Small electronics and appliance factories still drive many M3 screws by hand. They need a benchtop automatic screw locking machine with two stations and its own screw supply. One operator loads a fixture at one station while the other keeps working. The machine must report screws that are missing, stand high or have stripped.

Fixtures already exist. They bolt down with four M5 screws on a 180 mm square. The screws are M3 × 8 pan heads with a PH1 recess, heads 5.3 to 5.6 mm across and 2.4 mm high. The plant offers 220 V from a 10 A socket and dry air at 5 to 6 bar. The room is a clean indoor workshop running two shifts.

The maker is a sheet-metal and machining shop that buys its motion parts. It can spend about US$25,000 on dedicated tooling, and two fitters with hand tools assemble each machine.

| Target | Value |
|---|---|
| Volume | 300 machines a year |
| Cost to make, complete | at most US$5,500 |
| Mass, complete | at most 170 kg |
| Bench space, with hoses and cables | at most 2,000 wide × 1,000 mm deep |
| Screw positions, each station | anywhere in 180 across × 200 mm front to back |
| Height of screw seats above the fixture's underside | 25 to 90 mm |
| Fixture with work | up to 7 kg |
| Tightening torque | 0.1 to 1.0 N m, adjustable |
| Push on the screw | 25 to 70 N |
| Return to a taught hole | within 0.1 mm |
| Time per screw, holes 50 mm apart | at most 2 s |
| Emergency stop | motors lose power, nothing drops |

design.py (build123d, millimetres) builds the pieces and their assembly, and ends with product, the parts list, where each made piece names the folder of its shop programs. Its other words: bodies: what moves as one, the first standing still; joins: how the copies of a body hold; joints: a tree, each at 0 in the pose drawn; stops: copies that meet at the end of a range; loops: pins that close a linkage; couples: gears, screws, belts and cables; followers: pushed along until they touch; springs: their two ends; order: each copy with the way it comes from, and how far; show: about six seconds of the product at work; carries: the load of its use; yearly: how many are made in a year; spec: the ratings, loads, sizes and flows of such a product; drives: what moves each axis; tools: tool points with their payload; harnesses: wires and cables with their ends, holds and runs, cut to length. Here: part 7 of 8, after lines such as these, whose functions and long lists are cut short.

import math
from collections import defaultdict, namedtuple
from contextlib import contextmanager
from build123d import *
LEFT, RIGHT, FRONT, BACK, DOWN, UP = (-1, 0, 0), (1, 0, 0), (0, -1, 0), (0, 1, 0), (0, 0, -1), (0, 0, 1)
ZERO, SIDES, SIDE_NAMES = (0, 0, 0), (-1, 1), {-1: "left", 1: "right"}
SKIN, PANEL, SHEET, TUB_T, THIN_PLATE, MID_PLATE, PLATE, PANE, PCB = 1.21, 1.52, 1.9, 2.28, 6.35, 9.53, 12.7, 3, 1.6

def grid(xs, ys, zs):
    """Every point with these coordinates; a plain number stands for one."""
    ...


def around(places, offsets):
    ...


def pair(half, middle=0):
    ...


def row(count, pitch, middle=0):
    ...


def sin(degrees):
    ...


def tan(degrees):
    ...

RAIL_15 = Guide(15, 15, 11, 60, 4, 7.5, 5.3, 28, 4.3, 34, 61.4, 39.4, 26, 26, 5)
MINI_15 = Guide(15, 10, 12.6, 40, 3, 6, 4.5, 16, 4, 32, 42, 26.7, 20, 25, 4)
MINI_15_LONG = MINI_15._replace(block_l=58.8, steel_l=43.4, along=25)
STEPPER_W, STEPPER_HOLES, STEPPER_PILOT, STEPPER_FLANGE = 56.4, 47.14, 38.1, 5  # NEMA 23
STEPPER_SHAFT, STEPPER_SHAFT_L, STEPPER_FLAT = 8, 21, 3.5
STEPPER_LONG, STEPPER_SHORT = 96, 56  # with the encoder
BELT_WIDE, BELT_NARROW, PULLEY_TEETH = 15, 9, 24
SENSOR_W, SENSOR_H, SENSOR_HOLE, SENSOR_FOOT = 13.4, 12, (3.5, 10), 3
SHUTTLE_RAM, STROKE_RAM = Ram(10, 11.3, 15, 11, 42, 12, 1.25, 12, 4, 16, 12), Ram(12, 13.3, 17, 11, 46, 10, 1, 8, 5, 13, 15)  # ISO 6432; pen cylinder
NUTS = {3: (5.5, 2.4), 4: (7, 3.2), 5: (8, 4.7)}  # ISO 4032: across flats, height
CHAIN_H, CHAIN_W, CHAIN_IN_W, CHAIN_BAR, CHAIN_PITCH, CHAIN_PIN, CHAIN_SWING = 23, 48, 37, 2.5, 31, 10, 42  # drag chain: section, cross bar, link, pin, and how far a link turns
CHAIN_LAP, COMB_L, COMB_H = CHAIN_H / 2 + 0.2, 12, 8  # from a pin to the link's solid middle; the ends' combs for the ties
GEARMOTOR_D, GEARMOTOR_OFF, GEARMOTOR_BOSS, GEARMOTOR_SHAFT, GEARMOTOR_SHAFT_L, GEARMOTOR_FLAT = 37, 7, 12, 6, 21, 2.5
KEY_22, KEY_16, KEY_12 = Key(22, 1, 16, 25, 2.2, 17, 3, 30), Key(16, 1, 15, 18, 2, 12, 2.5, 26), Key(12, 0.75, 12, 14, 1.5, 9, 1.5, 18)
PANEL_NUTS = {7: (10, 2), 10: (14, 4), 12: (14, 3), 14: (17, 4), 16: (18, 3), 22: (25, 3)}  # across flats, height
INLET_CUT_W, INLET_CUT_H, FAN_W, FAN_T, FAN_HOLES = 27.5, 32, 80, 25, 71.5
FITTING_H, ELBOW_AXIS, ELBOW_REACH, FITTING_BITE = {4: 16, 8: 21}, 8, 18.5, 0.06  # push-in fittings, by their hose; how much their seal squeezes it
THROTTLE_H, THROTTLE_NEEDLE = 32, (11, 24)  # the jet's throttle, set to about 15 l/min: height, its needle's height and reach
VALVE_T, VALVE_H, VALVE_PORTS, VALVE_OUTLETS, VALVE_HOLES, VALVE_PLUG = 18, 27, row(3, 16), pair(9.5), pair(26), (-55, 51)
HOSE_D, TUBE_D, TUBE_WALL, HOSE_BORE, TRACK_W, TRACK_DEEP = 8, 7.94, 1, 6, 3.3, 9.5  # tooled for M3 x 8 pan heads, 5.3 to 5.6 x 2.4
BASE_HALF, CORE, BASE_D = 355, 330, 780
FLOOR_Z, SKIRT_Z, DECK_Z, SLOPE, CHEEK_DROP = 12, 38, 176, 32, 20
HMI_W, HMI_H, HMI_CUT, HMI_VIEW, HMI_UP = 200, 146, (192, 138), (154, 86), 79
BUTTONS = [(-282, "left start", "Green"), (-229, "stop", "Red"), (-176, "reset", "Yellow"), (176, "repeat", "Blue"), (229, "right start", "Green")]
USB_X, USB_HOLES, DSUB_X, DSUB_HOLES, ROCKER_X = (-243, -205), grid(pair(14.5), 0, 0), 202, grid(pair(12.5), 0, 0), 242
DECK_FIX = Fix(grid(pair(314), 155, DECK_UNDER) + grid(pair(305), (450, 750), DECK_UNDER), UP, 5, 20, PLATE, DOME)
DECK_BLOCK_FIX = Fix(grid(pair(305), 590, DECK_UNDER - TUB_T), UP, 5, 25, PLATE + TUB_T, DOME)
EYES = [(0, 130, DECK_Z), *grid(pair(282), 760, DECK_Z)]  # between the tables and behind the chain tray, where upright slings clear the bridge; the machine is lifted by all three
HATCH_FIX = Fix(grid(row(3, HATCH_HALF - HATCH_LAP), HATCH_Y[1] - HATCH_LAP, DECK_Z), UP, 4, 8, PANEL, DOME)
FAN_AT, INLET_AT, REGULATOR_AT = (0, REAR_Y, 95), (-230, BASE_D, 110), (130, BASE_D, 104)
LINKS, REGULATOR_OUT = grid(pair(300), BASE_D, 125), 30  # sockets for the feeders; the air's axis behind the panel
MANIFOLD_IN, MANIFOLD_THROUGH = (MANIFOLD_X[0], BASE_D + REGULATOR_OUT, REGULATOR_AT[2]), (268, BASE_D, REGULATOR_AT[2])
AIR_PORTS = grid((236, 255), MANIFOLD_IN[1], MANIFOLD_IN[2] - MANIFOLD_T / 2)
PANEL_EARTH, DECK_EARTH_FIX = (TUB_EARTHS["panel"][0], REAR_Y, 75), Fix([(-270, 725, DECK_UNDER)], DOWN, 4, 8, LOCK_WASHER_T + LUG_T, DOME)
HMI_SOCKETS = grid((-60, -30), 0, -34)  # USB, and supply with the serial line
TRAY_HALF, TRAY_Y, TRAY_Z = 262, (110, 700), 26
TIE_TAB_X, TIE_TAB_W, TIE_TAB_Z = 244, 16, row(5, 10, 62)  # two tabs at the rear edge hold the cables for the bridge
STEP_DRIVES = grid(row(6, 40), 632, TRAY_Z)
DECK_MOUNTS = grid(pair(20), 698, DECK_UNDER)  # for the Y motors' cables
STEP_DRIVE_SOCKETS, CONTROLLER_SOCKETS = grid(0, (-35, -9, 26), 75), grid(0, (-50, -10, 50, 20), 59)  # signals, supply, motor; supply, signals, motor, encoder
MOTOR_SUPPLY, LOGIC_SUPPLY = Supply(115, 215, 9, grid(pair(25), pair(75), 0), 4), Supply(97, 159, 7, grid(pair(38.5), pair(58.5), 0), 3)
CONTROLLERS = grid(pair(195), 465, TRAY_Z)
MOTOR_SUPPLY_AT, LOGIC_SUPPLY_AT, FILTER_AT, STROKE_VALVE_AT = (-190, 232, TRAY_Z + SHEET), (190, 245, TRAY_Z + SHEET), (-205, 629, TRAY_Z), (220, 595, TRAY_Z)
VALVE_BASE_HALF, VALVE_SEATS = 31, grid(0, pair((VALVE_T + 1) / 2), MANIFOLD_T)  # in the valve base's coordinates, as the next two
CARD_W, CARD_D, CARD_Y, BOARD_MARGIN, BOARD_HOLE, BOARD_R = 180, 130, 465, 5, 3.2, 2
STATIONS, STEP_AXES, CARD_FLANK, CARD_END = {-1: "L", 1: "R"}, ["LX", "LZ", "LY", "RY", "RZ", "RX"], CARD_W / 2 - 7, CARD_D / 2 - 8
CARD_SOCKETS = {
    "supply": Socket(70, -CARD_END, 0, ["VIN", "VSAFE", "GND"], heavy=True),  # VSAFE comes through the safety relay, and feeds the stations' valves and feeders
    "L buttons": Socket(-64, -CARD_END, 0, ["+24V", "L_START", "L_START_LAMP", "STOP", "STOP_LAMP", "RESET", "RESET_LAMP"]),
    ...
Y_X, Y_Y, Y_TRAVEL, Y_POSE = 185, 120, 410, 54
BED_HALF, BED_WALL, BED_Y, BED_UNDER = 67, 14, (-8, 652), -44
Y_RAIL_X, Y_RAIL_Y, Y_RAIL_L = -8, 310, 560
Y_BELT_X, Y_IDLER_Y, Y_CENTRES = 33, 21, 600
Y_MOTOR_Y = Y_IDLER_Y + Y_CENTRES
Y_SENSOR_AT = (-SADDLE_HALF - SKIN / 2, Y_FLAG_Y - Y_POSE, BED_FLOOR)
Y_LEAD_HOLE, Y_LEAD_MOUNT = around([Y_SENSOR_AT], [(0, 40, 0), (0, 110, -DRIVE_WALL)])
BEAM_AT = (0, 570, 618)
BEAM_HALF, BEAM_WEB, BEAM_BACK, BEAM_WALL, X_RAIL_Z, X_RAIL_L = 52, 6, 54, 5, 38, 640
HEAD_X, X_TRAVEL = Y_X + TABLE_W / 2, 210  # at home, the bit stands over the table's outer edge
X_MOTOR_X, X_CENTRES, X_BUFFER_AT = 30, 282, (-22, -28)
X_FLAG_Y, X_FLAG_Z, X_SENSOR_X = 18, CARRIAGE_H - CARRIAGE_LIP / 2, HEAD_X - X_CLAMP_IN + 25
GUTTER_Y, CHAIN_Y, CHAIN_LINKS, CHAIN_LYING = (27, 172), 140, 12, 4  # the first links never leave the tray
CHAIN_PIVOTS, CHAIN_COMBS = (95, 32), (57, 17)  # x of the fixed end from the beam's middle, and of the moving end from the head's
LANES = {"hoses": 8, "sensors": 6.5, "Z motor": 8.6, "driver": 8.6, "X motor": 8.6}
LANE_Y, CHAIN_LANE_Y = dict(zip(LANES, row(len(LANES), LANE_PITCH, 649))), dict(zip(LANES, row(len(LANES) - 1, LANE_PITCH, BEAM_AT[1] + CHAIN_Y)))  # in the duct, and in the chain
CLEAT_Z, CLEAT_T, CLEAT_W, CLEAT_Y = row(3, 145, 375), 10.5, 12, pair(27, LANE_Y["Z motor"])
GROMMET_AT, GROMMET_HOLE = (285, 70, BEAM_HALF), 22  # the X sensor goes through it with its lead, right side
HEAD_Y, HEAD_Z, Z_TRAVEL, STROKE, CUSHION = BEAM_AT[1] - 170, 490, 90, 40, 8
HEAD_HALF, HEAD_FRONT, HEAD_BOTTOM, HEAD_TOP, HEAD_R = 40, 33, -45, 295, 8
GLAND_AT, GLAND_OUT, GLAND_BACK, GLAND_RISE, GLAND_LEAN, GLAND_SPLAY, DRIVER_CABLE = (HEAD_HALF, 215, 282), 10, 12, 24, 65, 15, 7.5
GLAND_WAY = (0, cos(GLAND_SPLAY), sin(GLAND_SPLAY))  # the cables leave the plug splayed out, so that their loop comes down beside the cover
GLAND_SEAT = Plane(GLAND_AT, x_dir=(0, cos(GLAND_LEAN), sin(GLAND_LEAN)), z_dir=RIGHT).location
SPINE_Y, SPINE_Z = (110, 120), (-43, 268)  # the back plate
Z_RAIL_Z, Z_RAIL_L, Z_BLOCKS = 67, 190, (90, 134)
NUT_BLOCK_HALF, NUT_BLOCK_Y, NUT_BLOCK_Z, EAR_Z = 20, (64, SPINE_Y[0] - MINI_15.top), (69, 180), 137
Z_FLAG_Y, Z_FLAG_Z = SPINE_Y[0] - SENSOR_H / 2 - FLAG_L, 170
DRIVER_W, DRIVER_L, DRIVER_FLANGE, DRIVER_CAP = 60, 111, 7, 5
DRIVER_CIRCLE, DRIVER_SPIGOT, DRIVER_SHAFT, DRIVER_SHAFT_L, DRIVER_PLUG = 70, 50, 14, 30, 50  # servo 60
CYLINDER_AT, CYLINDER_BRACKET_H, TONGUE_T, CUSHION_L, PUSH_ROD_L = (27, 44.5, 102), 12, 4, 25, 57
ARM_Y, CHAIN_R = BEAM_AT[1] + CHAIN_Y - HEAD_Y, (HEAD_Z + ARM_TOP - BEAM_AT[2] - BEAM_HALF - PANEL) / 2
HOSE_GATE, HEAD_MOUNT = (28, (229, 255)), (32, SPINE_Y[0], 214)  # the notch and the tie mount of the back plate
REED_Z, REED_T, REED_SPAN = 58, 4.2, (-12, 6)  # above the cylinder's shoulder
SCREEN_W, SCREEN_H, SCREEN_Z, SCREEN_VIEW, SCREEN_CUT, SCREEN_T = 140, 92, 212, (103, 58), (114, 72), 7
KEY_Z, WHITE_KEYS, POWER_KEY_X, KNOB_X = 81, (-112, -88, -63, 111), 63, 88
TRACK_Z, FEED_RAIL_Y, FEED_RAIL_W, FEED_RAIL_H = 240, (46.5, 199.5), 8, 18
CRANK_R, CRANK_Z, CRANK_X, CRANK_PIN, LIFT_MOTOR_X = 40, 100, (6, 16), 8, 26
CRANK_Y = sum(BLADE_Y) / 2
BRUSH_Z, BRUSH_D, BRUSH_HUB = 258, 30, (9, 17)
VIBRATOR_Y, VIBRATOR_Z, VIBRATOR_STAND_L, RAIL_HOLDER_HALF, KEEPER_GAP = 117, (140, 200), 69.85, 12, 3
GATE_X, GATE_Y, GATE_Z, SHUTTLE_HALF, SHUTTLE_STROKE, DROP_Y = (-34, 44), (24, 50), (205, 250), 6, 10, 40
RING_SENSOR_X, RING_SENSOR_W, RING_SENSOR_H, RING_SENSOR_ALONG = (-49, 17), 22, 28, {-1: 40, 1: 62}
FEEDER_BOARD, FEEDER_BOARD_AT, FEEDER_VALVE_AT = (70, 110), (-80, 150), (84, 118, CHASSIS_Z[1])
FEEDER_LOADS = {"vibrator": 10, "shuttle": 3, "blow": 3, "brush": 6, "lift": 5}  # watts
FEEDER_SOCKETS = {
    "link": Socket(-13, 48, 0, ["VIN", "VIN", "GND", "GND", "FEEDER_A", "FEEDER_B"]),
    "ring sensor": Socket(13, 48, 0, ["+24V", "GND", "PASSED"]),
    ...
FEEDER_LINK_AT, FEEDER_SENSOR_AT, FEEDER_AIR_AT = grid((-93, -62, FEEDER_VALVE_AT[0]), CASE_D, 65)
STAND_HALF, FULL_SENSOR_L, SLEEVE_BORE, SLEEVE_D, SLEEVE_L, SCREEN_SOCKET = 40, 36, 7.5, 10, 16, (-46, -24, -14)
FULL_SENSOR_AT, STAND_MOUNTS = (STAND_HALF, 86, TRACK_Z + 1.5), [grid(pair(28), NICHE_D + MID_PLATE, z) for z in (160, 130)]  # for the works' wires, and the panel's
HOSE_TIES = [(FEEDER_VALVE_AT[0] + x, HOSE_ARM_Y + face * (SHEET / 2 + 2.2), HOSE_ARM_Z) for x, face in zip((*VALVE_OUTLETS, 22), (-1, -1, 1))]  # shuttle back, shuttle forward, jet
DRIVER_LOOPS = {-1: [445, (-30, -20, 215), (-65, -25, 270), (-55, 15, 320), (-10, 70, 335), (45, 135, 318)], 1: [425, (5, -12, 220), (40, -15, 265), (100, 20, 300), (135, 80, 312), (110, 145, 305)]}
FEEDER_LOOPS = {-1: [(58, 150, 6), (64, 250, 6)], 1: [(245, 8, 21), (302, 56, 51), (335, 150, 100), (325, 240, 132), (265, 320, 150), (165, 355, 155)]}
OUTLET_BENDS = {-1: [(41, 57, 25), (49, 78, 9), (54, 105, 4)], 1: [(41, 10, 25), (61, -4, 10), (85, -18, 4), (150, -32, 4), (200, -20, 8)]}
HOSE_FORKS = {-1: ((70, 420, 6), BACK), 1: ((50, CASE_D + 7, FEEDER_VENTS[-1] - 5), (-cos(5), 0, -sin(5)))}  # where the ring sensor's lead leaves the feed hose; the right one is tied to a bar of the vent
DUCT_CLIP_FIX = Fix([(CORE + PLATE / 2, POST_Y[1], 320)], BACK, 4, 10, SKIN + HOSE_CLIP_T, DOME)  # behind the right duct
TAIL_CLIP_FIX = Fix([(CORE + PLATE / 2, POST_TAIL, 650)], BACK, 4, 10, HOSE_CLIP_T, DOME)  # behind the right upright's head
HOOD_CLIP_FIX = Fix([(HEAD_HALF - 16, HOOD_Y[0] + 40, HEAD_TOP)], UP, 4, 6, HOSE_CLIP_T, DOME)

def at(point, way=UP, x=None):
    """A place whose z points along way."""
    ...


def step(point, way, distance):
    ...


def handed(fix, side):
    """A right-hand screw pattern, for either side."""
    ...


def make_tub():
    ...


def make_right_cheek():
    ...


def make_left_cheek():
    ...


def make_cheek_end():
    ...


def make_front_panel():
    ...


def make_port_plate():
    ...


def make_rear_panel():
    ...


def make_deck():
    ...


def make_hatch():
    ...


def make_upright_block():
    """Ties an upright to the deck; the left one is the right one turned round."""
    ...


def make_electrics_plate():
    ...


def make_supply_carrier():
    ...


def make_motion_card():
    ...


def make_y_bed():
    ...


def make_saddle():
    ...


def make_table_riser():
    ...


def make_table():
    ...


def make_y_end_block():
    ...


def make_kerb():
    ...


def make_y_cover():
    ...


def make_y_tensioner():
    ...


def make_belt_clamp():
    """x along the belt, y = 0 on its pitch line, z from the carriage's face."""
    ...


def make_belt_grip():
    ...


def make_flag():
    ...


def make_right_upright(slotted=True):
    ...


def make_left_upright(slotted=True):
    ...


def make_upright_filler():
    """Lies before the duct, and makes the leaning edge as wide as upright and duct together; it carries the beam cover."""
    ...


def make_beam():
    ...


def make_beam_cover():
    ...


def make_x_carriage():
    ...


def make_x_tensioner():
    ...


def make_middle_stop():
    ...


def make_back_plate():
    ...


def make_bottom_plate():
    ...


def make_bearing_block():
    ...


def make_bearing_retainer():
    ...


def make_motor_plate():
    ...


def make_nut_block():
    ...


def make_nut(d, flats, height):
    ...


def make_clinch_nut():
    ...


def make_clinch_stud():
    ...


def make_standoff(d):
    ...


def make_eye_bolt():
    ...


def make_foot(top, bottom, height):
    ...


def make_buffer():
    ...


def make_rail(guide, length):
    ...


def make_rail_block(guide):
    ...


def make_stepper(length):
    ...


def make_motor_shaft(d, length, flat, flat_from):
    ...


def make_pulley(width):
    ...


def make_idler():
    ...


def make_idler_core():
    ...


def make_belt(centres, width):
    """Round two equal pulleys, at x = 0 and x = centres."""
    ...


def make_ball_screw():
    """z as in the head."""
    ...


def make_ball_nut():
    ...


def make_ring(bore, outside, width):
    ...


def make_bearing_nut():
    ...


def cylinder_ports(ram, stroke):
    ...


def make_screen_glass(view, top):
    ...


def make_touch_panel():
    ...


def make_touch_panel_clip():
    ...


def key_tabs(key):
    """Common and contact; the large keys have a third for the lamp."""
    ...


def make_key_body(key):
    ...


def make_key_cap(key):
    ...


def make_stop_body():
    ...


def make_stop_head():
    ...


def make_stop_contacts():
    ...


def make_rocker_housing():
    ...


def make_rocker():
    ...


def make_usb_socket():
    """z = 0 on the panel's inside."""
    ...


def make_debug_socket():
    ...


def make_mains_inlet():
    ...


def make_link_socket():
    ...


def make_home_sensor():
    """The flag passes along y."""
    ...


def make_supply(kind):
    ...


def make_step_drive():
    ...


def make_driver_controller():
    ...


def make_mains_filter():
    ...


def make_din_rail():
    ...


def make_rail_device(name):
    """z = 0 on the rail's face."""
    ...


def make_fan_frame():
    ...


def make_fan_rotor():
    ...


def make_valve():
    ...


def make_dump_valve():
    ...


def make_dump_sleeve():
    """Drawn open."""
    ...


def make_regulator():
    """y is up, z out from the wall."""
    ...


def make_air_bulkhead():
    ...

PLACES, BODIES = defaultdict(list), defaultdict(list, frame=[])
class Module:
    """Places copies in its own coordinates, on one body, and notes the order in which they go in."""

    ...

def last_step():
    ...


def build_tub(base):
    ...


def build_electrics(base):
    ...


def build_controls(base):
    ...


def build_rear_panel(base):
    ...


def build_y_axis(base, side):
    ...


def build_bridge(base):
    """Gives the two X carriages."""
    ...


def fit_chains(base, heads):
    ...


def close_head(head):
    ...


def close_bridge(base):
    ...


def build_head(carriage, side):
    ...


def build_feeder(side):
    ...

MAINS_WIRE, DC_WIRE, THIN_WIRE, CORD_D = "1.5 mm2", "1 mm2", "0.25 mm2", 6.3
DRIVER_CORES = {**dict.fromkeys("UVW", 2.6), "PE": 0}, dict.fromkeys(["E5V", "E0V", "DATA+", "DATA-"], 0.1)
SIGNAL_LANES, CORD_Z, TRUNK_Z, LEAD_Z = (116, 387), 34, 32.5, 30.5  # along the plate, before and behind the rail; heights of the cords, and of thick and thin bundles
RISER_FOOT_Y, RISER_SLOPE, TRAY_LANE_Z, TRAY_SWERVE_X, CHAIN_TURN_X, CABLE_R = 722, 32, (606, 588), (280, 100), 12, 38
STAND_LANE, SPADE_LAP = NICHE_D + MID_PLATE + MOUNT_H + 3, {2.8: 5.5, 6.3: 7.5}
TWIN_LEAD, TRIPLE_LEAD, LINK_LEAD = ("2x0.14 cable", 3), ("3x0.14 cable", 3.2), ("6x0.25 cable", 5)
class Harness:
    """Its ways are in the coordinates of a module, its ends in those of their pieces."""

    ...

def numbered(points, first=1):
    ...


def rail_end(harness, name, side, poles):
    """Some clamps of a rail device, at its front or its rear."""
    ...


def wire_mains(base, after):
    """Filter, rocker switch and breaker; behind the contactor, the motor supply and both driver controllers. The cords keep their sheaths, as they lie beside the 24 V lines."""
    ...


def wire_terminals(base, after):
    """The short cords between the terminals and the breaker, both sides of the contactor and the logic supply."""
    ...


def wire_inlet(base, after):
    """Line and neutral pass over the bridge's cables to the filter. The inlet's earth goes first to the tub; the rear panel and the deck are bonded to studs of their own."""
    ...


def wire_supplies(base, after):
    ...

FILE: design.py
def wire_controls(base, after):
    loom, panel = Harness("Controls", base, after), base.nearest("Touch panel")
    front, inner = loom.ties((-250, -200, -160, -90, -55, 150, 200), SIGNAL_LANES[0], LEAD_Z), loom.ties(-114, (170, 310), TRUNK_Z)
    rear = loom.ties((-72,), SIGNAL_LANES[1]) + loom.ties((-10,), SIGNAL_LANES[1], LEAD_Z)
    loom.run(*front[:3], (-114, SIGNAL_LANES[0], LEAD_Z), *inner, (-114, 345, 46), (-114, SIGNAL_LANES[1], 44), *rear)
    loom.run(inner[0], (-114, SIGNAL_LANES[0], LEAD_Z), *front[3:])
    for name, hold in (("L buttons", 0), ("USB", 0), ("touch panel", 0), ("debug", 1), ("R buttons", 1)):
        loom.branch(rear[hold], loom.socket(name), 50, 26)
    commons = {}  # on each side, 24 V is looped from button to button
    for (x, name, colour), hold, pin in zip(BUTTONS, (0, 1, 2, 5, 6), (2, 4, 6, 2, 4)):
        socket = f"{STATIONS[math.copysign(1, x)]} buttons"
        button, nets = loom.spades(name, base.nearest(f"{colour} button body", (x, 0, 0)), 2.8, numbered(key_tabs(KEY_22)), DOWN), CARD_SOCKETS[socket].nets
        loom.branch(front[hold], button, 38)
        if socket in commons:
            loom.wire("+24V", (commons[socket], 1), (button, 1), f"{THIN_WIRE} red")
            loom.cable(*TWIN_LEAD, socket, button, nets[pin - 1:pin + 1], (2, 3), pin)
        else:
            loom.cable(*TRIPLE_LEAD, socket, button, nets[:3])
        commons[socket] = button
    usb = [loom.end(f"USB {k}", base.nearest("USB socket", (x, 0, 0)), "mould", (0, 0, -30), DOWN) for k, x in enumerate(USB_X, 1)]
    screen = [loom.end(key, panel, by, point, DOWN, row=RIGHT) for (key, by), point in zip((("panel USB", "USB-A"), ("panel", "pluggable 3.81 4")), HMI_SOCKETS)]
    debug = loom.end("D-sub", base.nearest("Debug socket"), "solder", {pin: (2.77 * (3 - pin), 1.42, -8) for pin in (2, 3, 5)}, DOWN)
    for hold, end, reach in zip((2, 2, 3, 4, 5), (*usb, *screen, debug), (30, 30, 50, 50, 30)):
        loom.branch(front[hold], end, reach)
    loom.cable("USB cable", 3.5, "USB", usb[0], CARD_SOCKETS["USB"].nets)
    loom.cable("USB cable", 3.5, screen[0], usb[1])
    loom.cable("4x0.14 cable", 3.7, "touch panel", screen[1], CARD_SOCKETS["touch panel"].nets)
    loom.cable("3x0.14 cable", 3.5, "debug", debug, CARD_SOCKETS["debug"].nets, (2, 3, 5))


def wire_safety(base, after):
    """Both contacts of the emergency stop go to the safety relay, which drops the contactor and the 24 V of valves and feeders; the yellow button resets it through the contactor's break contact."""
    loom, channels = Harness("Emergency stop", base, after), ("S11", "S12", "S21", "S22")
    stop = loom.end("emergency stop", base.nearest("Emergency stop contacts"), "ferrule", numbered(grid(pair(5), pair(14), -47)), DOWN)
    relay = rail_end(loom, "Safety relay", -1, {pin: k for k, pin in enumerate(("S34", "14", *channels))})
    coil, ties = rail_end(loom, "Contactor", -1, {"22": 3, "A1": 4}), loom.ties((250, 175, 70), SIGNAL_LANES[0] + 12, LEAD_Z - 1)
    loom.branch(ties[0], stop, 40)
    loom.run(*ties, (12, SIGNAL_LANES[0] + 12, LEAD_Z), *loom.ties(12, (158,), LEAD_Z), (12, 188, LEAD_Z), (12, 195, loom.places[relay][0].Z), relay)
    loom.lay(relay, 90, coil)
    loom.cable("4x0.25 cable", 4.3, stop, relay, channels, channels)
    loom.cable(*TWIN_LEAD, relay, coil, ("S34", "COIL"), ("22", "A1"), amps=0.2, pins=("S34", "14"))
    loom, nets = Harness("Safety relay", base, after), CARD_SOCKETS["safety"].nets
    card, relay, coil = loom.socket("safety"), rail_end(loom, "Safety relay", 1, {"A1": 0, "A2": 1, "Y32": 2, "13": 3}), rail_end(loom, "Contactor", 1, {"21": 3, "A2": 4})
    loom.run(card, (CARD_SOCKETS[card].x, CARD_Y - CARD_END, 84), fork := loom.hold((CARD_SOCKETS[card].x, 385, 84), BACK))
    for end in (relay, coil):
        loom.run(fork, end)
    loom.cable("4x0.14 cable", 3.7, card, relay, nets[:4], ("A1", "A2", "Y32", "13"), amps=0.3, pins=(1, 2, 3, 4))
    loom.cable(*TWIN_LEAD, card, coil, nets[4:], ("21", "A2"), amps=0.2, pins=(5, 6))


def wire_drives(base, after):
    """The short cables from the card to the six drives, the two controllers and the valves."""
    for axis, (x, y, z) in zip(STEP_AXES, STEP_DRIVES):
        lead, socket = Harness(f"{axis} pulses", base, after), CARD_SOCKETS[f"{axis} drive"]
        ends = lead.socket(f"{axis} drive"), lead.end("drive", base.nearest("Step drive", (x, y, z)), "pluggable 3.81 6", STEP_DRIVE_SOCKETS[0], UP, row=BACK)
        lead.run(ends[0], (socket.x, CARD_Y + socket.y, 148), (x, y + STEP_DRIVE_SOCKETS[0][1], 148), ends[1])
        lead.cable("6x0.14 screened cable", 5, *ends, socket.nets)
    for (side, s), (x, y, z) in zip(STATIONS.items(), CONTROLLERS):
        lead, socket = Harness(f"{s} controller line", base, after), CARD_SOCKETS[f"{s} controller"]
        ends = lead.socket(f"{s} controller"), lead.end("controller", base.nearest("Driver controller", (x, y, z)), "pluggable 3.81 3", CONTROLLER_SOCKETS[1], UP, row=BACK)
        lead.run(ends[0], (socket.x, CARD_Y + socket.y, 124), (x, y + CONTROLLER_SOCKETS[1][1], 124), ends[1])
        lead.cable("3x0.14 screened cable", 4, *ends, socket.nets)
    lead = Harness("Stroke valves", base, after)
    fork = lead.ties(122, (490, 556), LEAD_Z)
    lead.run(card := lead.socket("valves"), (CARD_FLANK, 448, 92), (122, 448, 92), (122, 456, LEAD_Z), *fork)
    for k, (s, seat) in enumerate(zip(STATIONS.values(), around([STROKE_VALVE_AT], VALVE_SEATS))):
        valve = valve_end(lead, f"{s} valve", seat)
        lead.branch(fork[1], valve, 30)
        lead.cable(*TWIN_LEAD, valve, card, [f"{s}_FEED", f"{s}_VALVE"], (2 * k + 1, 2 * k + 2), amps=0.13)


def valve_end(harness, key, seat):
    return harness.end(key, harness.module.nearest("Solenoid valve", seat), "lead", (VALVE_PLUG[0], 0, VALVE_PLUG[1]), UP)


def sensor_end(harness, key, point):
    return harness.end(key, harness.module.nearest("Home sensor", point), "lead", (0, SENSOR_HOLE[1] + 3.5, SENSOR_FOOT / 2 + 0.3), BACK)


def stepper_ends(harness, axis, motor, length, **ways):
    """A motor cable's plugs, at the drive and at the motor."""
    drive = Module().nearest("Step drive", STEP_DRIVES[STEP_AXES.index(axis)])
    return (harness.end("drive", drive, "pluggable 3.81 10", STEP_DRIVE_SOCKETS[2], UP, row=BACK, **ways),
            harness.end("motor", motor, "Micro-Fit 2x5", (0, -STEPPER_W / 2 - 7, 11 - length), FRONT, row=RIGHT))


def wire_y_axis(base, side, after):
    s, bed = STATIONS[side], base.sub(Pos(side * Y_X, Y_Y, DECK_Z))
    lead, (x, y, z) = Harness(f"{s}Y motor", base, after), bed.point((Y_BELT_X, Y_MOTOR_Y, BED_UNDER))
    ends = stepper_ends(lead, f"{s}Y", base.nearest("Axis motor", (x, y, z)), STEPPER_LONG)
    lead.lay(ends[0], 69, lead.mount(DECK_MOUNTS[side > 0], LANES["X motor"]), {-1: 190, 1: 240}[side], (side * 40, y - 5, 95), ends[1])
    lead.stepper_cables(*ends)
    lead, socket, (x, y, z) = Harness(f"{s}Y sensor", base, after), CARD_SOCKETS[f"{s} Y home"], bed.point(Y_LEAD_MOUNT)
    ends = lead.socket(f"{s} Y home"), sensor_end(lead, "sensor", bed.point(Y_SENSOR_AT))
    lead.run(ends[0], (socket.x, CARD_Y + socket.y, z - 5), (x, CARD_Y + socket.y, z - 5), lead.mount((x, y, z), 3), *bed.via(step(Y_LEAD_HOLE, (0, 14, -13), 1), step(Y_LEAD_HOLE, (0, -12, 2), 1)), ends[1])
    lead.cable("3x0.14 cable", 3, *ends, socket.nets)
    lead.entry["ends"][ends[0]]["fitted_in_place"] = True  # the crimped lead is threaded before its housing goes on


def rounded_way(corners):
    """The length of a cable from the first corner to the last, and the points of its bends."""
    points = []
    for before, corner, after in zip(*[map(Vector, corners[k:]) for k in range(3)]):
        back, on = (before - corner).normalized(), (after - corner).normalized()
        half = back.get_angle(on) / 2
        points += [corner + back * CABLE_R / tan(half), corner + (back + on).normalized() * CABLE_R * (1 / sin(half) - 1), corner + on * CABLE_R / tan(half)]
    way = [corners[0], *[tuple(round(v, 1) for v in point) for point in points], corners[-1]]
    return math.ceil(sum(map(math.dist, way, way[1:]))) + len(corners) - 2, *way[1:-1]


def up_the_bridge(harness, lane, side, *start):
    """From the start past the plate's tab, through the tub's side and up the duct. Gives the upper cleat."""
    d, y, z = LANES[lane], LANE_Y[lane], TIE_TAB_Z[list(LANES).index(lane)]
    x, base = side * (CORE + PLATE + d / 2), harness.module
    clear = side * (CORE + PLATE + CLEAT_T / 2)
    way = [(side * TIE_TAB_X, TRAY_Y[1] + d / 2, z), (clear, RISER_FOOT_Y, z), (clear, y, z + (RISER_FOOT_Y - y) * tan(RISER_SLOPE)), (x, y, CLEAT_Z[0])]
    tab = harness.hold(way[0], RIGHT, tie="Electrics plate-1")
    cleats = [harness.hold((x, y, level), UP, by=base.nearest("Cable cleat", (x, 0, level)).name) for level in CLEAT_Z]
    harness.lay(*start, tab, *rounded_way(way), cleats[0], CLEAT_Z[1] - CLEAT_Z[0], cleats[1], CLEAT_Z[2] - CLEAT_Z[1], cleats[2])
    return cleats[2]


def through_the_chain(harness, lane, side, cleat):
    """Along the tray, up into the chain and through it. Gives the tie on its moving end."""
    d, y, out, base = LANES[lane], CHAIN_LANE_Y[lane], (side, 0, 0), harness.module
    level, x, ties = BEAM_AT[2] + BEAM_HALF + PANEL + COMB_H + d / 2, side * (CORE + PLATE + d / 2), [comb - COMB_L / 2 for comb in CHAIN_COMBS]
    way = [*grid(x, LANE_Y[lane], (CLEAT_Z[-1], TRAY_LANE_Z[0])), (side * TRAY_SWERVE_X[0], LANE_Y[lane], TRAY_LANE_Z[0]), *grid((side * TRAY_SWERVE_X[1], side * CHAIN_TURN_X), y, TRAY_LANE_Z[1]),
           (side * CHAIN_TURN_X, y, level), (side * ties[0], y, level)]
    fixed = harness.hold(way[-1], out, tie=f"Drag chain-{SIDES.index(side) + 1}")
    moving = harness.hold((side * (HEAD_X + ties[1]), y, level + 2 * CHAIN_R), out, tie=f"Chain end-{SIDES.index(side) + 1}")
    harness.lay(cleat, *rounded_way(way), fixed)
    harness.lay(fixed, CHAIN_LINKS * CHAIN_PITCH + sum(CHAIN_PIVOTS) - sum(ties), moving, chain=True)
    harness.module = base.sub(Pos(side * HEAD_X, HEAD_Y, HEAD_Z))
    return moving


def wire_bridge_motors(base, side, after):
    s, out, head, tab = STATIONS[side], (side, 0, 0), base.sub(Pos(side * HEAD_X, HEAD_Y, HEAD_Z)), dict(zip(LANES, grid(side * 200, TRAY_Y[1] + 4, TIE_TAB_Z)))
    lead = Harness(f"{s}X motor", base, after)
    drive, motor = stepper_ends(lead, f"{s}X", base.nearest("Axis motor", step(BEAM_AT, out, X_MOTOR_X)), STEPPER_LONG, exit=out)
    cleat = up_the_bridge(lead, "X motor", side, drive, 175, (side * 140, 658, 106), tab["X motor"])
    lead.lay(cleat, 368, (side * 345, LANE_Y["X motor"], 570), (side * 310, LANE_Y["X motor"], TRAY_LANE_Z[0]), (side * 220, LANE_Y["X motor"], BEAM_AT[2] + 20), motor)
    lead.stepper_cables(drive, motor)

    lead = Harness(f"{s}Z motor", base, after)
    drive, motor = stepper_ends(lead, f"{s}Z", head.nearest("Z motor"), STEPPER_SHORT, exit=out)
    arm = through_the_chain(lead, "Z motor", side, up_the_bridge(lead, "Z motor", side, drive, 220, (side * 105, 662, 122), tab["Z motor"]))
    lead.lay(arm, 185, (-side * 20, 310, 285), (-side * 32, 280, 262), (-side * 12, 245, 228), motor)
    lead.stepper_cables(drive, motor, "chain cable")

    lead = Harness(f"{s} driver", base, after)
    controller, fork = base.nearest("Driver controller", CONTROLLERS[side > 0]), lead.hold((side * 135, 550, 92), BACK)
    plugs = [lead.end(key, controller, by, mouth, UP, row=BACK, exit=(-side, 0, 0)) for key, by, mouth in zip(("power", "encoder"), ("pluggable 5.08 4", "pluggable 3.81 4"), CONTROLLER_SOCKETS[2:])]
    for plug, length in zip(plugs, (70, 98)):
        lead.lay(plug, length, fork)
    arm = through_the_chain(lead, "driver", side, up_the_bridge(lead, "driver", side, fork, 245, (side * 132, 600, 85), (side * 145, 690, 75), tab["driver"]))
    socket = lead.end("socket", Module(head.origin * GLAND_SEAT, name=f"Hood socket-{SIDES.index(side) + 1}"), "mould", (0, 0, -GLAND_BACK), DOWN)
    lead.lay(arm, *{-1: (205, (22, 295, 285), (6, 269, 274), (-9, 245, 268)), 1: (182, (-20, 290, 284), (-6, 247, 271))}[side], socket)
    lead.cable("4x0.5 chain cable", 5.7, plugs[0], socket, DRIVER_CORES[0])
    lead.cable("4x0.14 screened chain cable", 4.4, plugs[1], socket, DRIVER_CORES[1], range(5, 9))


def wire_head(base, side, after):
    """The stroke cylinder's hoses, and the sensors of the X axis, the Z axis and the cylinder."""
    s, head, (x, y, z), gate = STATIONS[side], base.sub(Pos(side * HEAD_X, HEAD_Y, HEAD_Z)), CYLINDER_AT, (HOSE_GATE[0] + HEAD_HALF) / 2
    lead, valve = Harness(f"{s} stroke air", base, after), step(STROKE_VALVE_AT, VALVE_SEATS[side > 0], 1)
    outlets = [lead.fitting(f"outlet {k}", "Valve fitting", step(valve, (u, 0, VALVE_H), 1), 4) for k, u in enumerate(VALVE_OUTLETS, 1)]
    fork = lead.hold((180, valve[1], 124), RIGHT)
    way = [255, (135, 620, 115), (150, 695, 50)]
    if side < 0:
        ties = lead.ties((70, -70), 552, LEAD_Z) + lead.ties(-146, (620,), LEAD_Z)
        way = [170, (130, 565, 90), ties[0], 141, ties[1], 125, (-135, 560, LEAD_Z), ties[2], 155, (-165, 690, 38)]
    arm = through_the_chain(lead, "hoses", side, up_the_bridge(lead, "hoses", side, fork, *way))
    tie = lead.mount(HEAD_MOUNT, LANES["hoses"])
    lead.lay(arm, 244 + 8 * side, (-side * 14, 290, 286), (-side * 8, 245, 250), (gate, 195, 238), (gate, 130, 240), (gate, 110, 234), tie)
    for outlet, rise, port, length in zip(outlets, (51, 70), cylinder_ports(STROKE_RAM, STROKE), (287, 214)):
        elbow = lead.end(f"elbow {outlet[-1]}", head.nearest("Air elbow", (x, y, z - port[2])), "fitting", (ELBOW_REACH, 0, ELBOW_AXIS), RIGHT)
        lead.lay(outlet, rise, fork)
        lead.lay(tie, length, (32, 104, z - port[2] - 62), (31, 85, z - port[2] - 85), (29, 67, z - port[2] - 62), elbow)
        lead.hose(4, outlet, elbow)

    lead, nets = Harness(f"{s} bridge sensors", base, after), CARD_SOCKETS[f"{s} head"].nets
    card, home, (fork, rear) = lead.socket(f"{s} head"), lead.socket(f"{s} X home"), lead.ties(side * 130, (600, 645), LEAD_Z)
    for end, length in ((card, 125), (home, 140)):
        lead.lay(fork, length, (side * 112, 545, 55), end)
        lead.entry["ends"][end]["fitted_in_place"] = True  # the crimped leads are threaded before their housings go on
    cleat = up_the_bridge(lead, "sensors", side, fork, 45, rear, 148, (side * 142, 685, 38), (side * 200, 703, TIE_TAB_Z[1]))
    u, v, w = step(BEAM_AT, (side * GROMMET_AT[0], *GROMMET_AT[1:]), 1)
    sensor = sensor_end(lead, "X sensor", (u, v, w))
    lead.run(cleat, (side * 346, LANE_Y["sensors"], 612), (u, v, 612), (u, v, w + 14), (side * 325, v - 25, w + 8), (side * 325, BEAM_AT[1] + X_FLAG_Y, w + 2), sensor)
    lead.cable("3x0.14 cable", 3, home, sensor, CARD_SOCKETS[f"{s} X home"].nets)
    arm = through_the_chain(lead, "sensors", side, cleat)
    tie, sensor = lead.mount(HEAD_MOUNT, 2 * LANES["sensors"]), sensor_end(lead, "Z sensor", (NUT_BLOCK_HALF, SPINE_Y[0], Z_FLAG_Z))
    reed = lead.end("reed switch", head.nearest("Reed switch"), "lead", ((STROKE_RAM.barrel + REED_T) / 2, 0, REED_SPAN[0]), DOWN)
    lead.lay(arm, *{-1: (260, (18, 296, 283), (9, 245, 257)), 1: (296, (-20, 298, 285), (-10, 245, 262))}[side], (gate, 200, 250), (gate, 115, 248), tie, 36, sensor)
    lead.lay(tie, 258, (36, 104, 98), (36, 75, 68), (36, 46, 98), reed)
    lead.cable("3x0.14 chain cable", 3, card, sensor, nets[:3])
    lead.cable("2x0.14 chain cable", 2.6, reed, card, nets[3:], (4, 5))


def wire_rear_panel(base, after):
    """Fan, pressure switch and the feeders' sockets; the air from the regulator to the manifold and on to the valves."""
    for (side, s), point, name in zip(STATIONS.items(), LINKS, ("fan", "pressure")):
        loom = Harness(f"{s} rear panel", base, after)
        ties, link = loom.ties(lane := side * 122, (615, 665), LEAD_Z), loom.link_socket("link", point)
        unit = loom.end("fan motor", base.nearest("Fan frame"), "lead", (-FAN_W / 2, -20, 2), LEFT) if side < 0 else loom.end("switch", base.nearest("Filter regulator"), "lead", ZERO, DOWN)
        loom.run(fork := loom.ties(side * 98, (521,), LEAD_Z)[0], (side * 98, 545, LEAD_Z + 2), (lane, 575, LEAD_Z + 4), *ties)
        loom.run(ties[1], (lane, 708, LEAD_Z), (point[0], 708, LEAD_Z), (point[0], 725, point[2]), link)
        loom.run(ties[1], (lane, 700, LEAD_Z), *([(-70, 762, LEAD_Z), (-70, 775, 75)] if side < 0 else [(130, 750, LEAD_Z), (130, 750, REGULATOR_AT[2])]), unit)
        for socket, end, kind, amps in ((f"{s} link", link, LINK_LEAD, 0.8), (name, unit, TWIN_LEAD, 0.1)):
            loom.branch(fork, loom.socket(socket), 30, 34)
            loom.cable(*kind, socket, end, CARD_SOCKETS[socket].nets, amps=amps)
    hose = Harness("Valve air", base, after)
    ends = hose.fitting("manifold", "Supply fitting", MANIFOLD_THROUGH, 8), hose.fitting("valves", "Supply fitting", STROKE_VALVE_AT, 8)
    hose.lay(ends[0], 182, (258, 702, 101), ends[1])
    hose.hose(8, *ends)
    hose = Harness("Manifold air", base, last_step())
    ends = hose.fitting("regulator", "Regulator fitting", MANIFOLD_IN, 8), hose.fitting("manifold", "Supply fitting", MANIFOLD_IN, 8)
    hose.lay(ends[0], 28, ends[1])
    hose.hose(8, *ends)


def wire_feeder_works(feeder, s, after):
    """Motors, vibrator, valves and the sensor that stops them when the rail is full; the air to the shuttle and the jet."""
    loom, (x, y), z = Harness(f"{s} feeder works", feeder, after), FEEDER_BOARD_AT, STAND_MOUNTS[0][0][2]
    left, right = [loom.mount(point, 8) for point in STAND_MOUNTS[0]]
    lane, tabs = STAND_LANE, numbered(grid(pair(11), -GEARMOTOR_OFF, -63.3))
    root = loom.hold((x + 28, y - 12, 112), UP)
    loom.run(root, (x + 28, y - 12, 135), (x + 28, lane, z), left, right)
    seats = around([FEEDER_VALVE_AT], VALVE_SEATS)
    ends = {"vibrator": loom.end("vibrator coil", feeder.nearest("Vibrator"), "lead", (16, VIBRATOR_Y, z), RIGHT), "shuttle": valve_end(loom, "shuttle valve", seats[0]), "blow": valve_end(loom, "blow valve", seats[1]),
            **{name: loom.spades(f"{name} motor", feeder.nearest(f"{name.title()} motor"), 2.8, tabs, DOWN) for name in ("brush", "lift")},
            "rail sensor": loom.end("sensor", feeder.nearest("Rail sensor"), "lead", (0, 0, 12), UP)}
    loom.run(right, (46, lane, z), (46, VIBRATOR_Y, z), ends["vibrator"])
    for name, (u, v, _) in zip(("shuttle", "blow"), seats):
        loom.run(right, (46, lane, z), (46, v, 140), (u + VALVE_PLUG[0], v, 125), ends[name])
    loom.run(right, (60, lane, z), (114, 150, 140), (114, CRANK_Y, CRANK_Z - GEARMOTOR_OFF), ends["lift"])
    loom.run(right, (50, lane, z), (50, 66, 235), (30, 62, 262), (0, 62, BRUSH_Z + GEARMOTOR_OFF), ends["brush"])
    loom.run(right, (72, lane, z), (72, *FULL_SENSOR_AT[1:]), ends["rail sensor"])
    loom.run(left, (-6, lane + 1, z), *grid((-6, -72), lane - 2, z - 20), (-72, *FULL_SENSOR_AT[1:]), emitter := loom.end("emitter", feeder.nearest("Rail emitter"), "lead", (0, 0, 12), UP))
    loom.cable("2x0.14 cable", 2.6, "rail sensor", emitter, FEEDER_SOCKETS["rail sensor"].nets[:2])
    for name, end in ends.items():
        socket = FEEDER_SOCKETS[name]
        loom.run(root, (x + socket.x, y - 12, 95), (x + socket.x, y + socket.y, 72), loom.socket(name, "Feeder board", FEEDER_SOCKETS))
        if name in FEEDER_LOADS:
            loom.cable(*TWIN_LEAD, end, name, socket.nets, amps=round(FEEDER_LOADS[name] / 24, 2))
        else:
            loom.cable("3x0.14 cable", 3, name, end, socket.nets)
    level = (TRACK_Z + GATE_Z[1]) / 2
    ports = [(GATE_X[1] - w, DROP_Y, level) for _, _, w in cylinder_ports(SHUTTLE_RAM, SHUTTLE_STROKE)] + [(-SHUTTLE_STROKE, DROP_Y, level)]
    lengths = {"shuttle back": (89, 206), "shuttle forward": (89, 206), "jet": (74, 242)}
    back, forward, _, jet = around(seats, grid(VALVE_OUTLETS, 0, VALVE_H))
    for (name, (rise, arch)), outlet, tie, port in zip(lengths.items(), (back, forward, jet), HOSE_TIES, ports):
        hose = Harness(f"{s} {name}", feeder, after)
        valve = hose.end("valve", feeder.nearest("Blow throttle", outlet), "fitting", (0, 0, THROTTLE_H), UP) if outlet == jet else hose.fitting("valve", "Valve fitting", outlet, 4)
        ends = valve, hose.fitting("port", "Air fitting", port, 4)
        hose.lay(ends[0], rise, hose.hold(tie, UP, tie=feeder.nearest("Sensor bracket").name), arch, (*tie[:2], 265), ((tie[0] + port[0]) / 2, (tie[1] + port[1]) / 2, 305), ends[1])
        hose.hose(4, *ends)


def wire_feeder_panel(feeder, s, after):
    """A cable to each side of the niche, whose cores fan out to the three controls there; and the screen's."""
    loom, (x, y), z = Harness(f"{s} feeder panel", feeder, after), FEEDER_BOARD_AT, STAND_MOUNTS[1][0][2]
    panel, nets, lane = loom.socket("panel", "Feeder board", FEEDER_SOCKETS), FEEDER_SOCKETS["panel"].nets, STAND_LANE
    keys = [(feeder.nearest("Feeder key body", (u, 0, KEY_Z)), key_tabs(KEY_12)[:2]) for u in WHITE_KEYS]
    knob, power = (feeder.nearest("Potentiometer"), grid(row(3, 5), -13, -PANEL - 3)), (feeder.nearest("Power key body"), key_tabs(KEY_16)[:2])
    tabs = {name: [piece.point(tab) for piece, points in controls for tab in points] for name, controls in (("left controls", keys[:3]), ("right controls", [knob, power, keys[3]]))}
    left, right = [loom.end(name, Module(name=piece.name), "solder", numbered(tabs[name]), BACK) for name, (piece, _) in zip(tabs, (keys[1], knob))]
    loom.run(panel, (x, y + FEEDER_SOCKETS[panel].y, KEY_Z), left)
    loom.run(panel, (x, y + FEEDER_SOCKETS[panel].y, z), *[loom.mount(point, 4.5) for point in STAND_MOUNTS[1]], (KNOB_X, lane, z), (KNOB_X, lane, KEY_Z - 6), right)
    loom.cable("6x0.14 cable", 4.3, panel, left, nets[:len(tabs[left])], amps=0.01)
    loom.cable("7x0.14 cable", 4.5, right, panel, nets[len(tabs[left]):], range(len(tabs[left]) + 1, len(nets) + 1), amps=[0.01] * 3 + [1.5] * 2 + [0.01] * 2)
    lead, socket = Harness(f"{s} feeder screen", feeder, after), FEEDER_SOCKETS["screen"]
    ends = lead.socket("screen", "Feeder board", FEEDER_SOCKETS), lead.end("display", feeder.nearest("Feeder screen"), "JST XH 4", SCREEN_SOCKET, DOWN, row=RIGHT)
    lead.run(ends[0], (x + socket.x, y + socket.y, 120), (SCREEN_SOCKET[0], 45, SCREEN_Z + SCREEN_SOCKET[1]), ends[1])
    lead.cable("4x0.14 cable", 3.7, *ends, socket.nets)


def wire_feeder_back(feeder, s, after):
    for name, point, (kind, d), amps in (("link", FEEDER_LINK_AT, LINK_LEAD, 0.8), ("ring sensor", FEEDER_SENSOR_AT, TRIPLE_LEAD, 0.1)):
        lead, socket = Harness(f"{s} feeder {name} socket", feeder, after), FEEDER_SOCKETS[name]
        ends = lead.socket(name, "Feeder board", FEEDER_SOCKETS), lead.link_socket("socket", point, len(socket.nets))
        lead.lay(ends[0], 105, (point[0], 215, 80), lead.mount(point, d), 130, (point[0], 300, 90), ends[1])
        lead.cable(kind, d, *ends, socket.nets, amps=amps)
    hose = Harness(f"{s} feeder air", feeder, after)
    ends = hose.end("bulkhead", feeder.nearest("Air bulkhead"), "fitting", (0, 0, -20), DOWN), hose.fitting("valves", "Supply fitting", FEEDER_VALVE_AT, 8)
    hose.lay(ends[0], 210, step(FEEDER_AIR_AT, (-30, -100, 25), 1), ends[1])
    hose.hose(8, *ends)

def connect_feeder(base, feeder, side):
    """Link cable and air from the base; the feed hose, with the ring sensor's lead along its first loop."""
    s, head = STATIONS[side], base.sub(Pos(side * HEAD_X, HEAD_Y, HEAD_Z))
    for module, point in ((base, LINKS[side > 0]), (feeder, FEEDER_LINK_AT), (feeder, FEEDER_SENSOR_AT)):
        module.fit("Link plug", BACK, 15, at(point, BACK))
    lead = Harness(f"{s} link cable", base, last_step())
    ends = lead.link_plug("base", base, LINKS[side > 0]), lead.link_plug("feeder", feeder, FEEDER_LINK_AT)
    lead.lay(ends[0], {-1: 545, 1: 520}[side], (side * 340, 865, 90), (side * 440, 820, 20), feeder.point(step(FEEDER_LINK_AT, (0, 110, -25), 1)), ends[1])
    lead.cable("6x0.34 screened cable", 6, *ends, dict(zip(["FEED1", "FEED2", "GND1", "GND2", "FEEDER_A", "FEEDER_B"], [0.8] * 4 + [0.1] * 2)))
    hose, port = Harness(f"{s} link air", base, last_step()), AIR_PORTS[side > 0]
    ends = hose.fitting("manifold", "Supply fitting", port, 8), hose.end("feeder", feeder.nearest("Air bulkhead"), "fitting", (0, 0, 10), UP)
    hose.lay(ends[0], {-1: 930, 1: 635}[side], (port[0] + side * 60, 835, 8), (side * 400, 830, 5), feeder.point(step(FEEDER_AIR_AT, (0, 90, -35), 1)), ends[1])
    hose.hose(8, *ends)
    hose = Harness(f"{s} feed hose", feeder, last_step())
    outlet, nose = [hose.end(key, module.nearest("Hose sleeve"), "fitting", (0, 0, SLEEVE_L), UP) for key, module in (("outlet", feeder), ("nose", head))]
    sensor, plug = hose.end("ring sensor", feeder.nearest("Ring sensor"), "lead", (RING_SENSOR_X[1] - 6, 0, -RING_SENSOR_H / 2), DOWN), hose.link_plug("plug", feeder, FEEDER_SENSOR_AT)
    first, *loop = FEEDER_LOOPS[side]
    joined = hose.hold(first, (Vector(loop[0]) - Vector(first)).normalized())
    fork = hose.hold(*HOSE_FORKS[side], **({"tie": feeder.nearest("Feeder back").name} if side > 0 else {}))
    (low, high), hood = [hose.clip(base, *handed(fix, side).points) for fix in (DUCT_CLIP_FIX, TAIL_CLIP_FIX)], hose.clip(head, HOOD_CLIP_FIX.points[0])
    bare, beside, tied, rising = {-1: (139, 178, 272, 430), 1: (267, 286, 632, 420)}[side]
    hose.lay(outlet, bare, *OUTLET_BENDS[side], joined)
    hose.lay(sensor, beside, *[step(point, BACK, -side * 8) for point in OUTLET_BENDS[side][:-1]], joined)
    hose.lay(joined, tied, *loop, fork, cover="white ties")
    hose.lay(fork, 190, plug)
    hose.lay(fork, rising, *base.via(*{-1: [(-430, 750, 30), (-385, 720, 120)], 1: [(470, 615, 145)]}[side], (side * 352, 690, 250)), low, 338, high, {-1: 475, 1: 430}[side], *base.via((side * 330, 750, 820)), hood)
    hose.lay(hood, 580, *head.via((40, 60, 330), (46, -10, 260), (46, 0, 0)), nose)
    hose.cable("clear PU hose 8x6", HOSE_D, outlet, nose)
    hose.cable("grey 3x0.14 cable", 3.5, sensor, plug, FEEDER_SOCKETS["ring sensor"].nets)
    lead = Harness(f"{s} driver loop", head, last_step())
    ends = lead.end("driver", head.nearest("Driver cap"), "mould", (0, 0, DRIVER_L + DRIVER_PLUG), UP), lead.end("hood", head.nearest("Angle connector"), "mould", step((0, 0, GLAND_OUT), GLAND_WAY, GLAND_RISE), GLAND_WAY)
    lead.lay(ends[0], *DRIVER_LOOPS[side], ends[1], cover="ties")
    lead.cable("white 4x0.14 screened robot cable", 4.4, *ends, DRIVER_CORES[1], first=5)
    lead.cable("4x0.75 screened robot cable", DRIVER_CABLE, *ends, DRIVER_CORES[0])


def build_machine():
    base = Module()
    build_tub(base)
    build_controls(base)
    build_electrics(base)
    for wire in (wire_mains, wire_terminals, wire_supplies, wire_controls, wire_safety, wire_drives):
        wire(base, last_step())
    with base.group("deck", UP, 660):
        base.tie_mounts(base.fit("Deck"), DECK_MOUNTS, DOWN, BACK)
        base.fittings("Lock washer", DECK_EARTH_FIX.points, DOWN)
        base.screws(DECK_EARTH_FIX)
        for side in SIDES:
            build_y_axis(base, side)
    base.screws(DECK_FIX, DECK_BLOCK_FIX)
    base.fit_all("Eye bolt", UP, 15, [Pos(p) for p in EYES])
    for side in SIDES:
        wire_y_axis(base, side, last_step())
    carriages = build_bridge(base)
    heads = {side: build_head(carriages[side], side) for side in SIDES}
    fit_chains(base, heads)
    for side in SIDES:
        wire_bridge_motors(base, side, last_step())
        wire_head(base, side, last_step())
    for head in heads.values():
        close_head(head)
    close_bridge(base)
    step_before = last_step()
    build_rear_panel(base)
    wire_inlet(base, step_before)
    wire_rear_panel(base, step_before)
    base.fit("Hatch", UP, 10)
    base.screws(HATCH_FIX)
    for side in SIDES:
        connect_feeder(base, build_feeder(side), side)


def copies(name, piece):
    return [place * piece for place in PLACES[name]]


build_machine()

if __name__ == "__main__":
    assembly = Compound(children=[
        *copies("Tub", make_tub()),  # Tub
        *copies("Clinch nut", make_clinch_nut()),  # Clinch nut
        *copies("Clinch stud", make_clinch_stud()),  # Clinch stud
        *copies("Left cheek", make_left_cheek()),  # Left cheek
        *copies("Right cheek", make_right_cheek()),  # Right cheek
        *copies("Cheek end", make_cheek_end()),  # Cheek end
        *copies("Port plate", make_port_plate()),  # Port plate
        *copies("Front panel", make_front_panel()),  # Front panel
        *copies("Base foot", make_foot(50, 46, FLOOR_Z)),  # Base foot
        *copies("Upright block", make_upright_block()),  # Upright block
        *copies("Left upright", make_left_upright()),  # Left upright
        *copies("Right upright", make_right_upright()),  # Right upright
        *copies("Touch panel", make_touch_panel()),  # Touch panel
        *copies("Touch panel glass", make_screen_glass(HMI_VIEW, 6)),  # Touch panel glass
        *copies("Touch panel clip", make_touch_panel_clip()),  # Touch panel clip
        *copies("Green button body", make_key_body(KEY_22)),  # Green button body
        *copies("Green button cap", make_key_cap(KEY_22)),  # Green button cap
        *copies("Panel nut M22", make_nut(22, *PANEL_NUTS[22])),  # Panel nut M22
        *copies("Red button body", make_key_body(KEY_22)),  # Red button body
        *copies("Red button cap", make_key_cap(KEY_22)),  # Red button cap
        *copies("Yellow button body", make_key_body(KEY_22)),  # Yellow button body
        *copies("Yellow button cap", make_key_cap(KEY_22)),  # Yellow button cap
        *copies("Blue button body", make_key_body(KEY_22)),  # Blue button body
        *copies("Blue button cap", make_key_cap(KEY_22)),  # Blue button cap
        *copies("Emergency stop body", make_stop_body()),  # Emergency stop body
        *copies("Emergency stop head", make_stop_head()),  # Emergency stop head
        *copies("Emergency stop nut", make_ring(22, 29, 6)),  # Emergency stop nut
        *copies("Emergency stop contacts", make_stop_contacts()),  # Emergency stop contacts
        *copies("USB socket", make_usb_socket()),  # USB socket
        *copies("Debug socket", make_debug_socket()),  # Debug socket
        *copies("Mains switch", make_rocker_housing()),  # Mains switch
        *copies("Mains switch rocker", make_rocker()),  # Mains switch rocker
        *copies("Electrics plate", make_electrics_plate()),  # Electrics plate
        *copies("Supply carrier", make_supply_carrier()),  # Supply carrier
        *copies("DIN rail", make_din_rail()),  # DIN rail
        *copies("Rail end stop", make_rail_device("Rail end stop")),  # Rail end stop
        *copies("Circuit breaker", make_rail_device("Circuit breaker")),  # Circuit breaker
        *copies("Contactor", make_rail_device("Contactor")),  # Contactor
        *copies("Safety relay", make_rail_device("Safety relay")),  # Safety relay
        *copies("Terminal", make_rail_device("Terminal")),  # Terminal
        *copies("Earth terminal", make_rail_device("Earth terminal")),  # Earth terminal
        *copies("Motor supply", make_supply(MOTOR_SUPPLY)),  # Motor supply
        *copies("Logic supply", make_supply(LOGIC_SUPPLY)),  # Logic supply
        *copies("Mains filter", make_mains_filter()),  # Mains filter
        *copies("Step drive", make_step_drive()),  # Step drive
        *copies("Driver controller", make_driver_controller()),  # Driver controller
        *copies("Standoff", make_standoff(3)),  # Standoff
        *copies("Board rest", make_standoff(4)),  # Board rest
        *copies("Motion card", make_motion_card()),  # Motion card
        *copies("Solenoid valve", make_valve()),  # Solenoid valve
        *copies("Nut M4", make_nut(4, *NUTS[4])),  # Nut M4
        *copies("Deck", make_deck()),  # Deck
        *copies("Y bed", make_y_bed()),  # Y bed
        *copies("Y rail", make_rail(RAIL_15, Y_RAIL_L)),  # Y rail
        *copies("Y rail block", make_rail_block(RAIL_15)),  # Y rail block
        *copies("Axis motor", make_stepper(STEPPER_LONG)),  # Axis motor
        *copies("Axis motor shaft", make_motor_shaft(STEPPER_SHAFT, STEPPER_SHAFT_L, STEPPER_FLAT, 3)),  # Axis motor shaft
        *copies("Axis pulley", make_pulley(BELT_WIDE)),  # Axis pulley
        *copies("Idler core", make_idler_core()),  # Idler core
        *copies("Idler", make_idler()),  # Idler
        *copies("Y tensioner", make_y_tensioner()),  # Y tensioner
        *copies("Y belt", make_belt(Y_CENTRES, BELT_WIDE)),  # Y belt
        *copies("Home sensor", make_home_sensor()),  # Home sensor
        *copies("Saddle", make_saddle()),  # Saddle
        *copies("Belt clamp", make_belt_clamp()),  # Belt clamp
        *copies("Belt grip", make_belt_grip()),  # Belt grip
        *copies("Flag", make_flag()),  # Flag
        *copies("Y end block", make_y_end_block()),  # Y end block
        *copies("Buffer", make_buffer()),  # Buffer
        *copies("Y cover", make_y_cover()),  # Y cover
        *copies("Kerb", make_kerb()),  # Kerb
        *copies("Table riser", make_table_riser()),  # Table riser
        *copies("Table", make_table()),  # Table
        *copies("Eye bolt", make_eye_bolt()),  # Eye bolt
        *copies("Hatch", make_hatch()),  # Hatch
        *copies("Rear panel", make_rear_panel()),  # Rear panel
        *copies("Fan frame", make_fan_frame()),  # Fan frame
        *copies("Fan rotor", make_fan_rotor()),  # Fan rotor
        *copies("Mains inlet", make_mains_inlet()),  # Mains inlet
        *copies("Filter regulator", make_regulator()),  # Filter regulator
        *copies("Dump valve", make_dump_valve()),  # Dump valve
        *copies("Dump valve sleeve", make_dump_sleeve()),  # Dump valve sleeve
        *copies("Link socket", make_link_socket()),  # Link socket
        *copies("Panel nut M16", make_nut(16, *PANEL_NUTS[16])),  # Panel nut M16
        *copies("Air bulkhead", make_air_bulkhead()),  # Air bulkhead
        *copies("Panel nut M14", make_nut(14, *PANEL_NUTS[14])),  # Panel nut M14
        *copies("Beam", make_beam()),  # Beam
        *copies("X rail", make_rail(MINI_15, X_RAIL_L)),  # X rail
        *copies("Middle stop", make_middle_stop()),  # Middle stop
        *copies("X rail block", make_rail_block(MINI_15_LONG)),  # X rail block
        *copies("X tensioner", make_x_tensioner()),  # X tensioner
        *copies("X belt", make_belt(X_CENTRES, BELT_WIDE)),  # X belt
        *copies("X carriage", make_x_carriage()),  # X carriage
        *copies("Upright filler", make_upright_filler()),  # Upright filler
        *copies("Beam cover", make_beam_cover()),  # Beam cover
        *copies("Back plate", make_back_plate()),  # Back plate
        *copies("Z rail", make_rail(MINI_15, Z_RAIL_L)),  # Z rail
        *copies("Z rail block", make_rail_block(MINI_15)),  # Z rail block
        *copies("Nut block", make_nut_block()),  # Nut block
        *copies("Ball screw", make_ball_screw()),  # Ball screw
        *copies("Ball nut", make_ball_nut()),  # Ball nut
        *copies("Bottom plate", make_bottom_plate()),  # Bottom plate
        *copies("Floating bearing outer ring", make_ring(13, 22, 7)),  # Floating bearing outer ring
        *copies("Floating bearing inner ring", make_ring(8, 12.5, 7)),  # Floating bearing inner ring
        *copies("Bearing block", make_bearing_block()),  # Bearing block
        *copies("Fixed bearing outer ring", make_ring(16.06, 26, 8)),  # Fixed bearing outer ring
        *copies("Fixed bearing inner ring", make_ring(10, 16, 8)),  # Fixed bearing inner ring
        *copies("Bearing retainer", make_bearing_retainer()),  # Bearing retainer
        *copies("Bearing nut", make_bearing_nut()),  # Bearing nut
        *copies("Z pulley", make_pulley(BELT_NARROW)),  # Z pulley
        *copies("Motor plate", make_motor_plate()),  # Motor plate
        *copies("Z motor", make_stepper(STEPPER_SHORT)),  # Z motor
        *copies("Z motor shaft", make_motor_shaft(STEPPER_SHAFT, STEPPER_SHAFT_L, STEPPER_FLAT, 3)),  # Z motor shaft
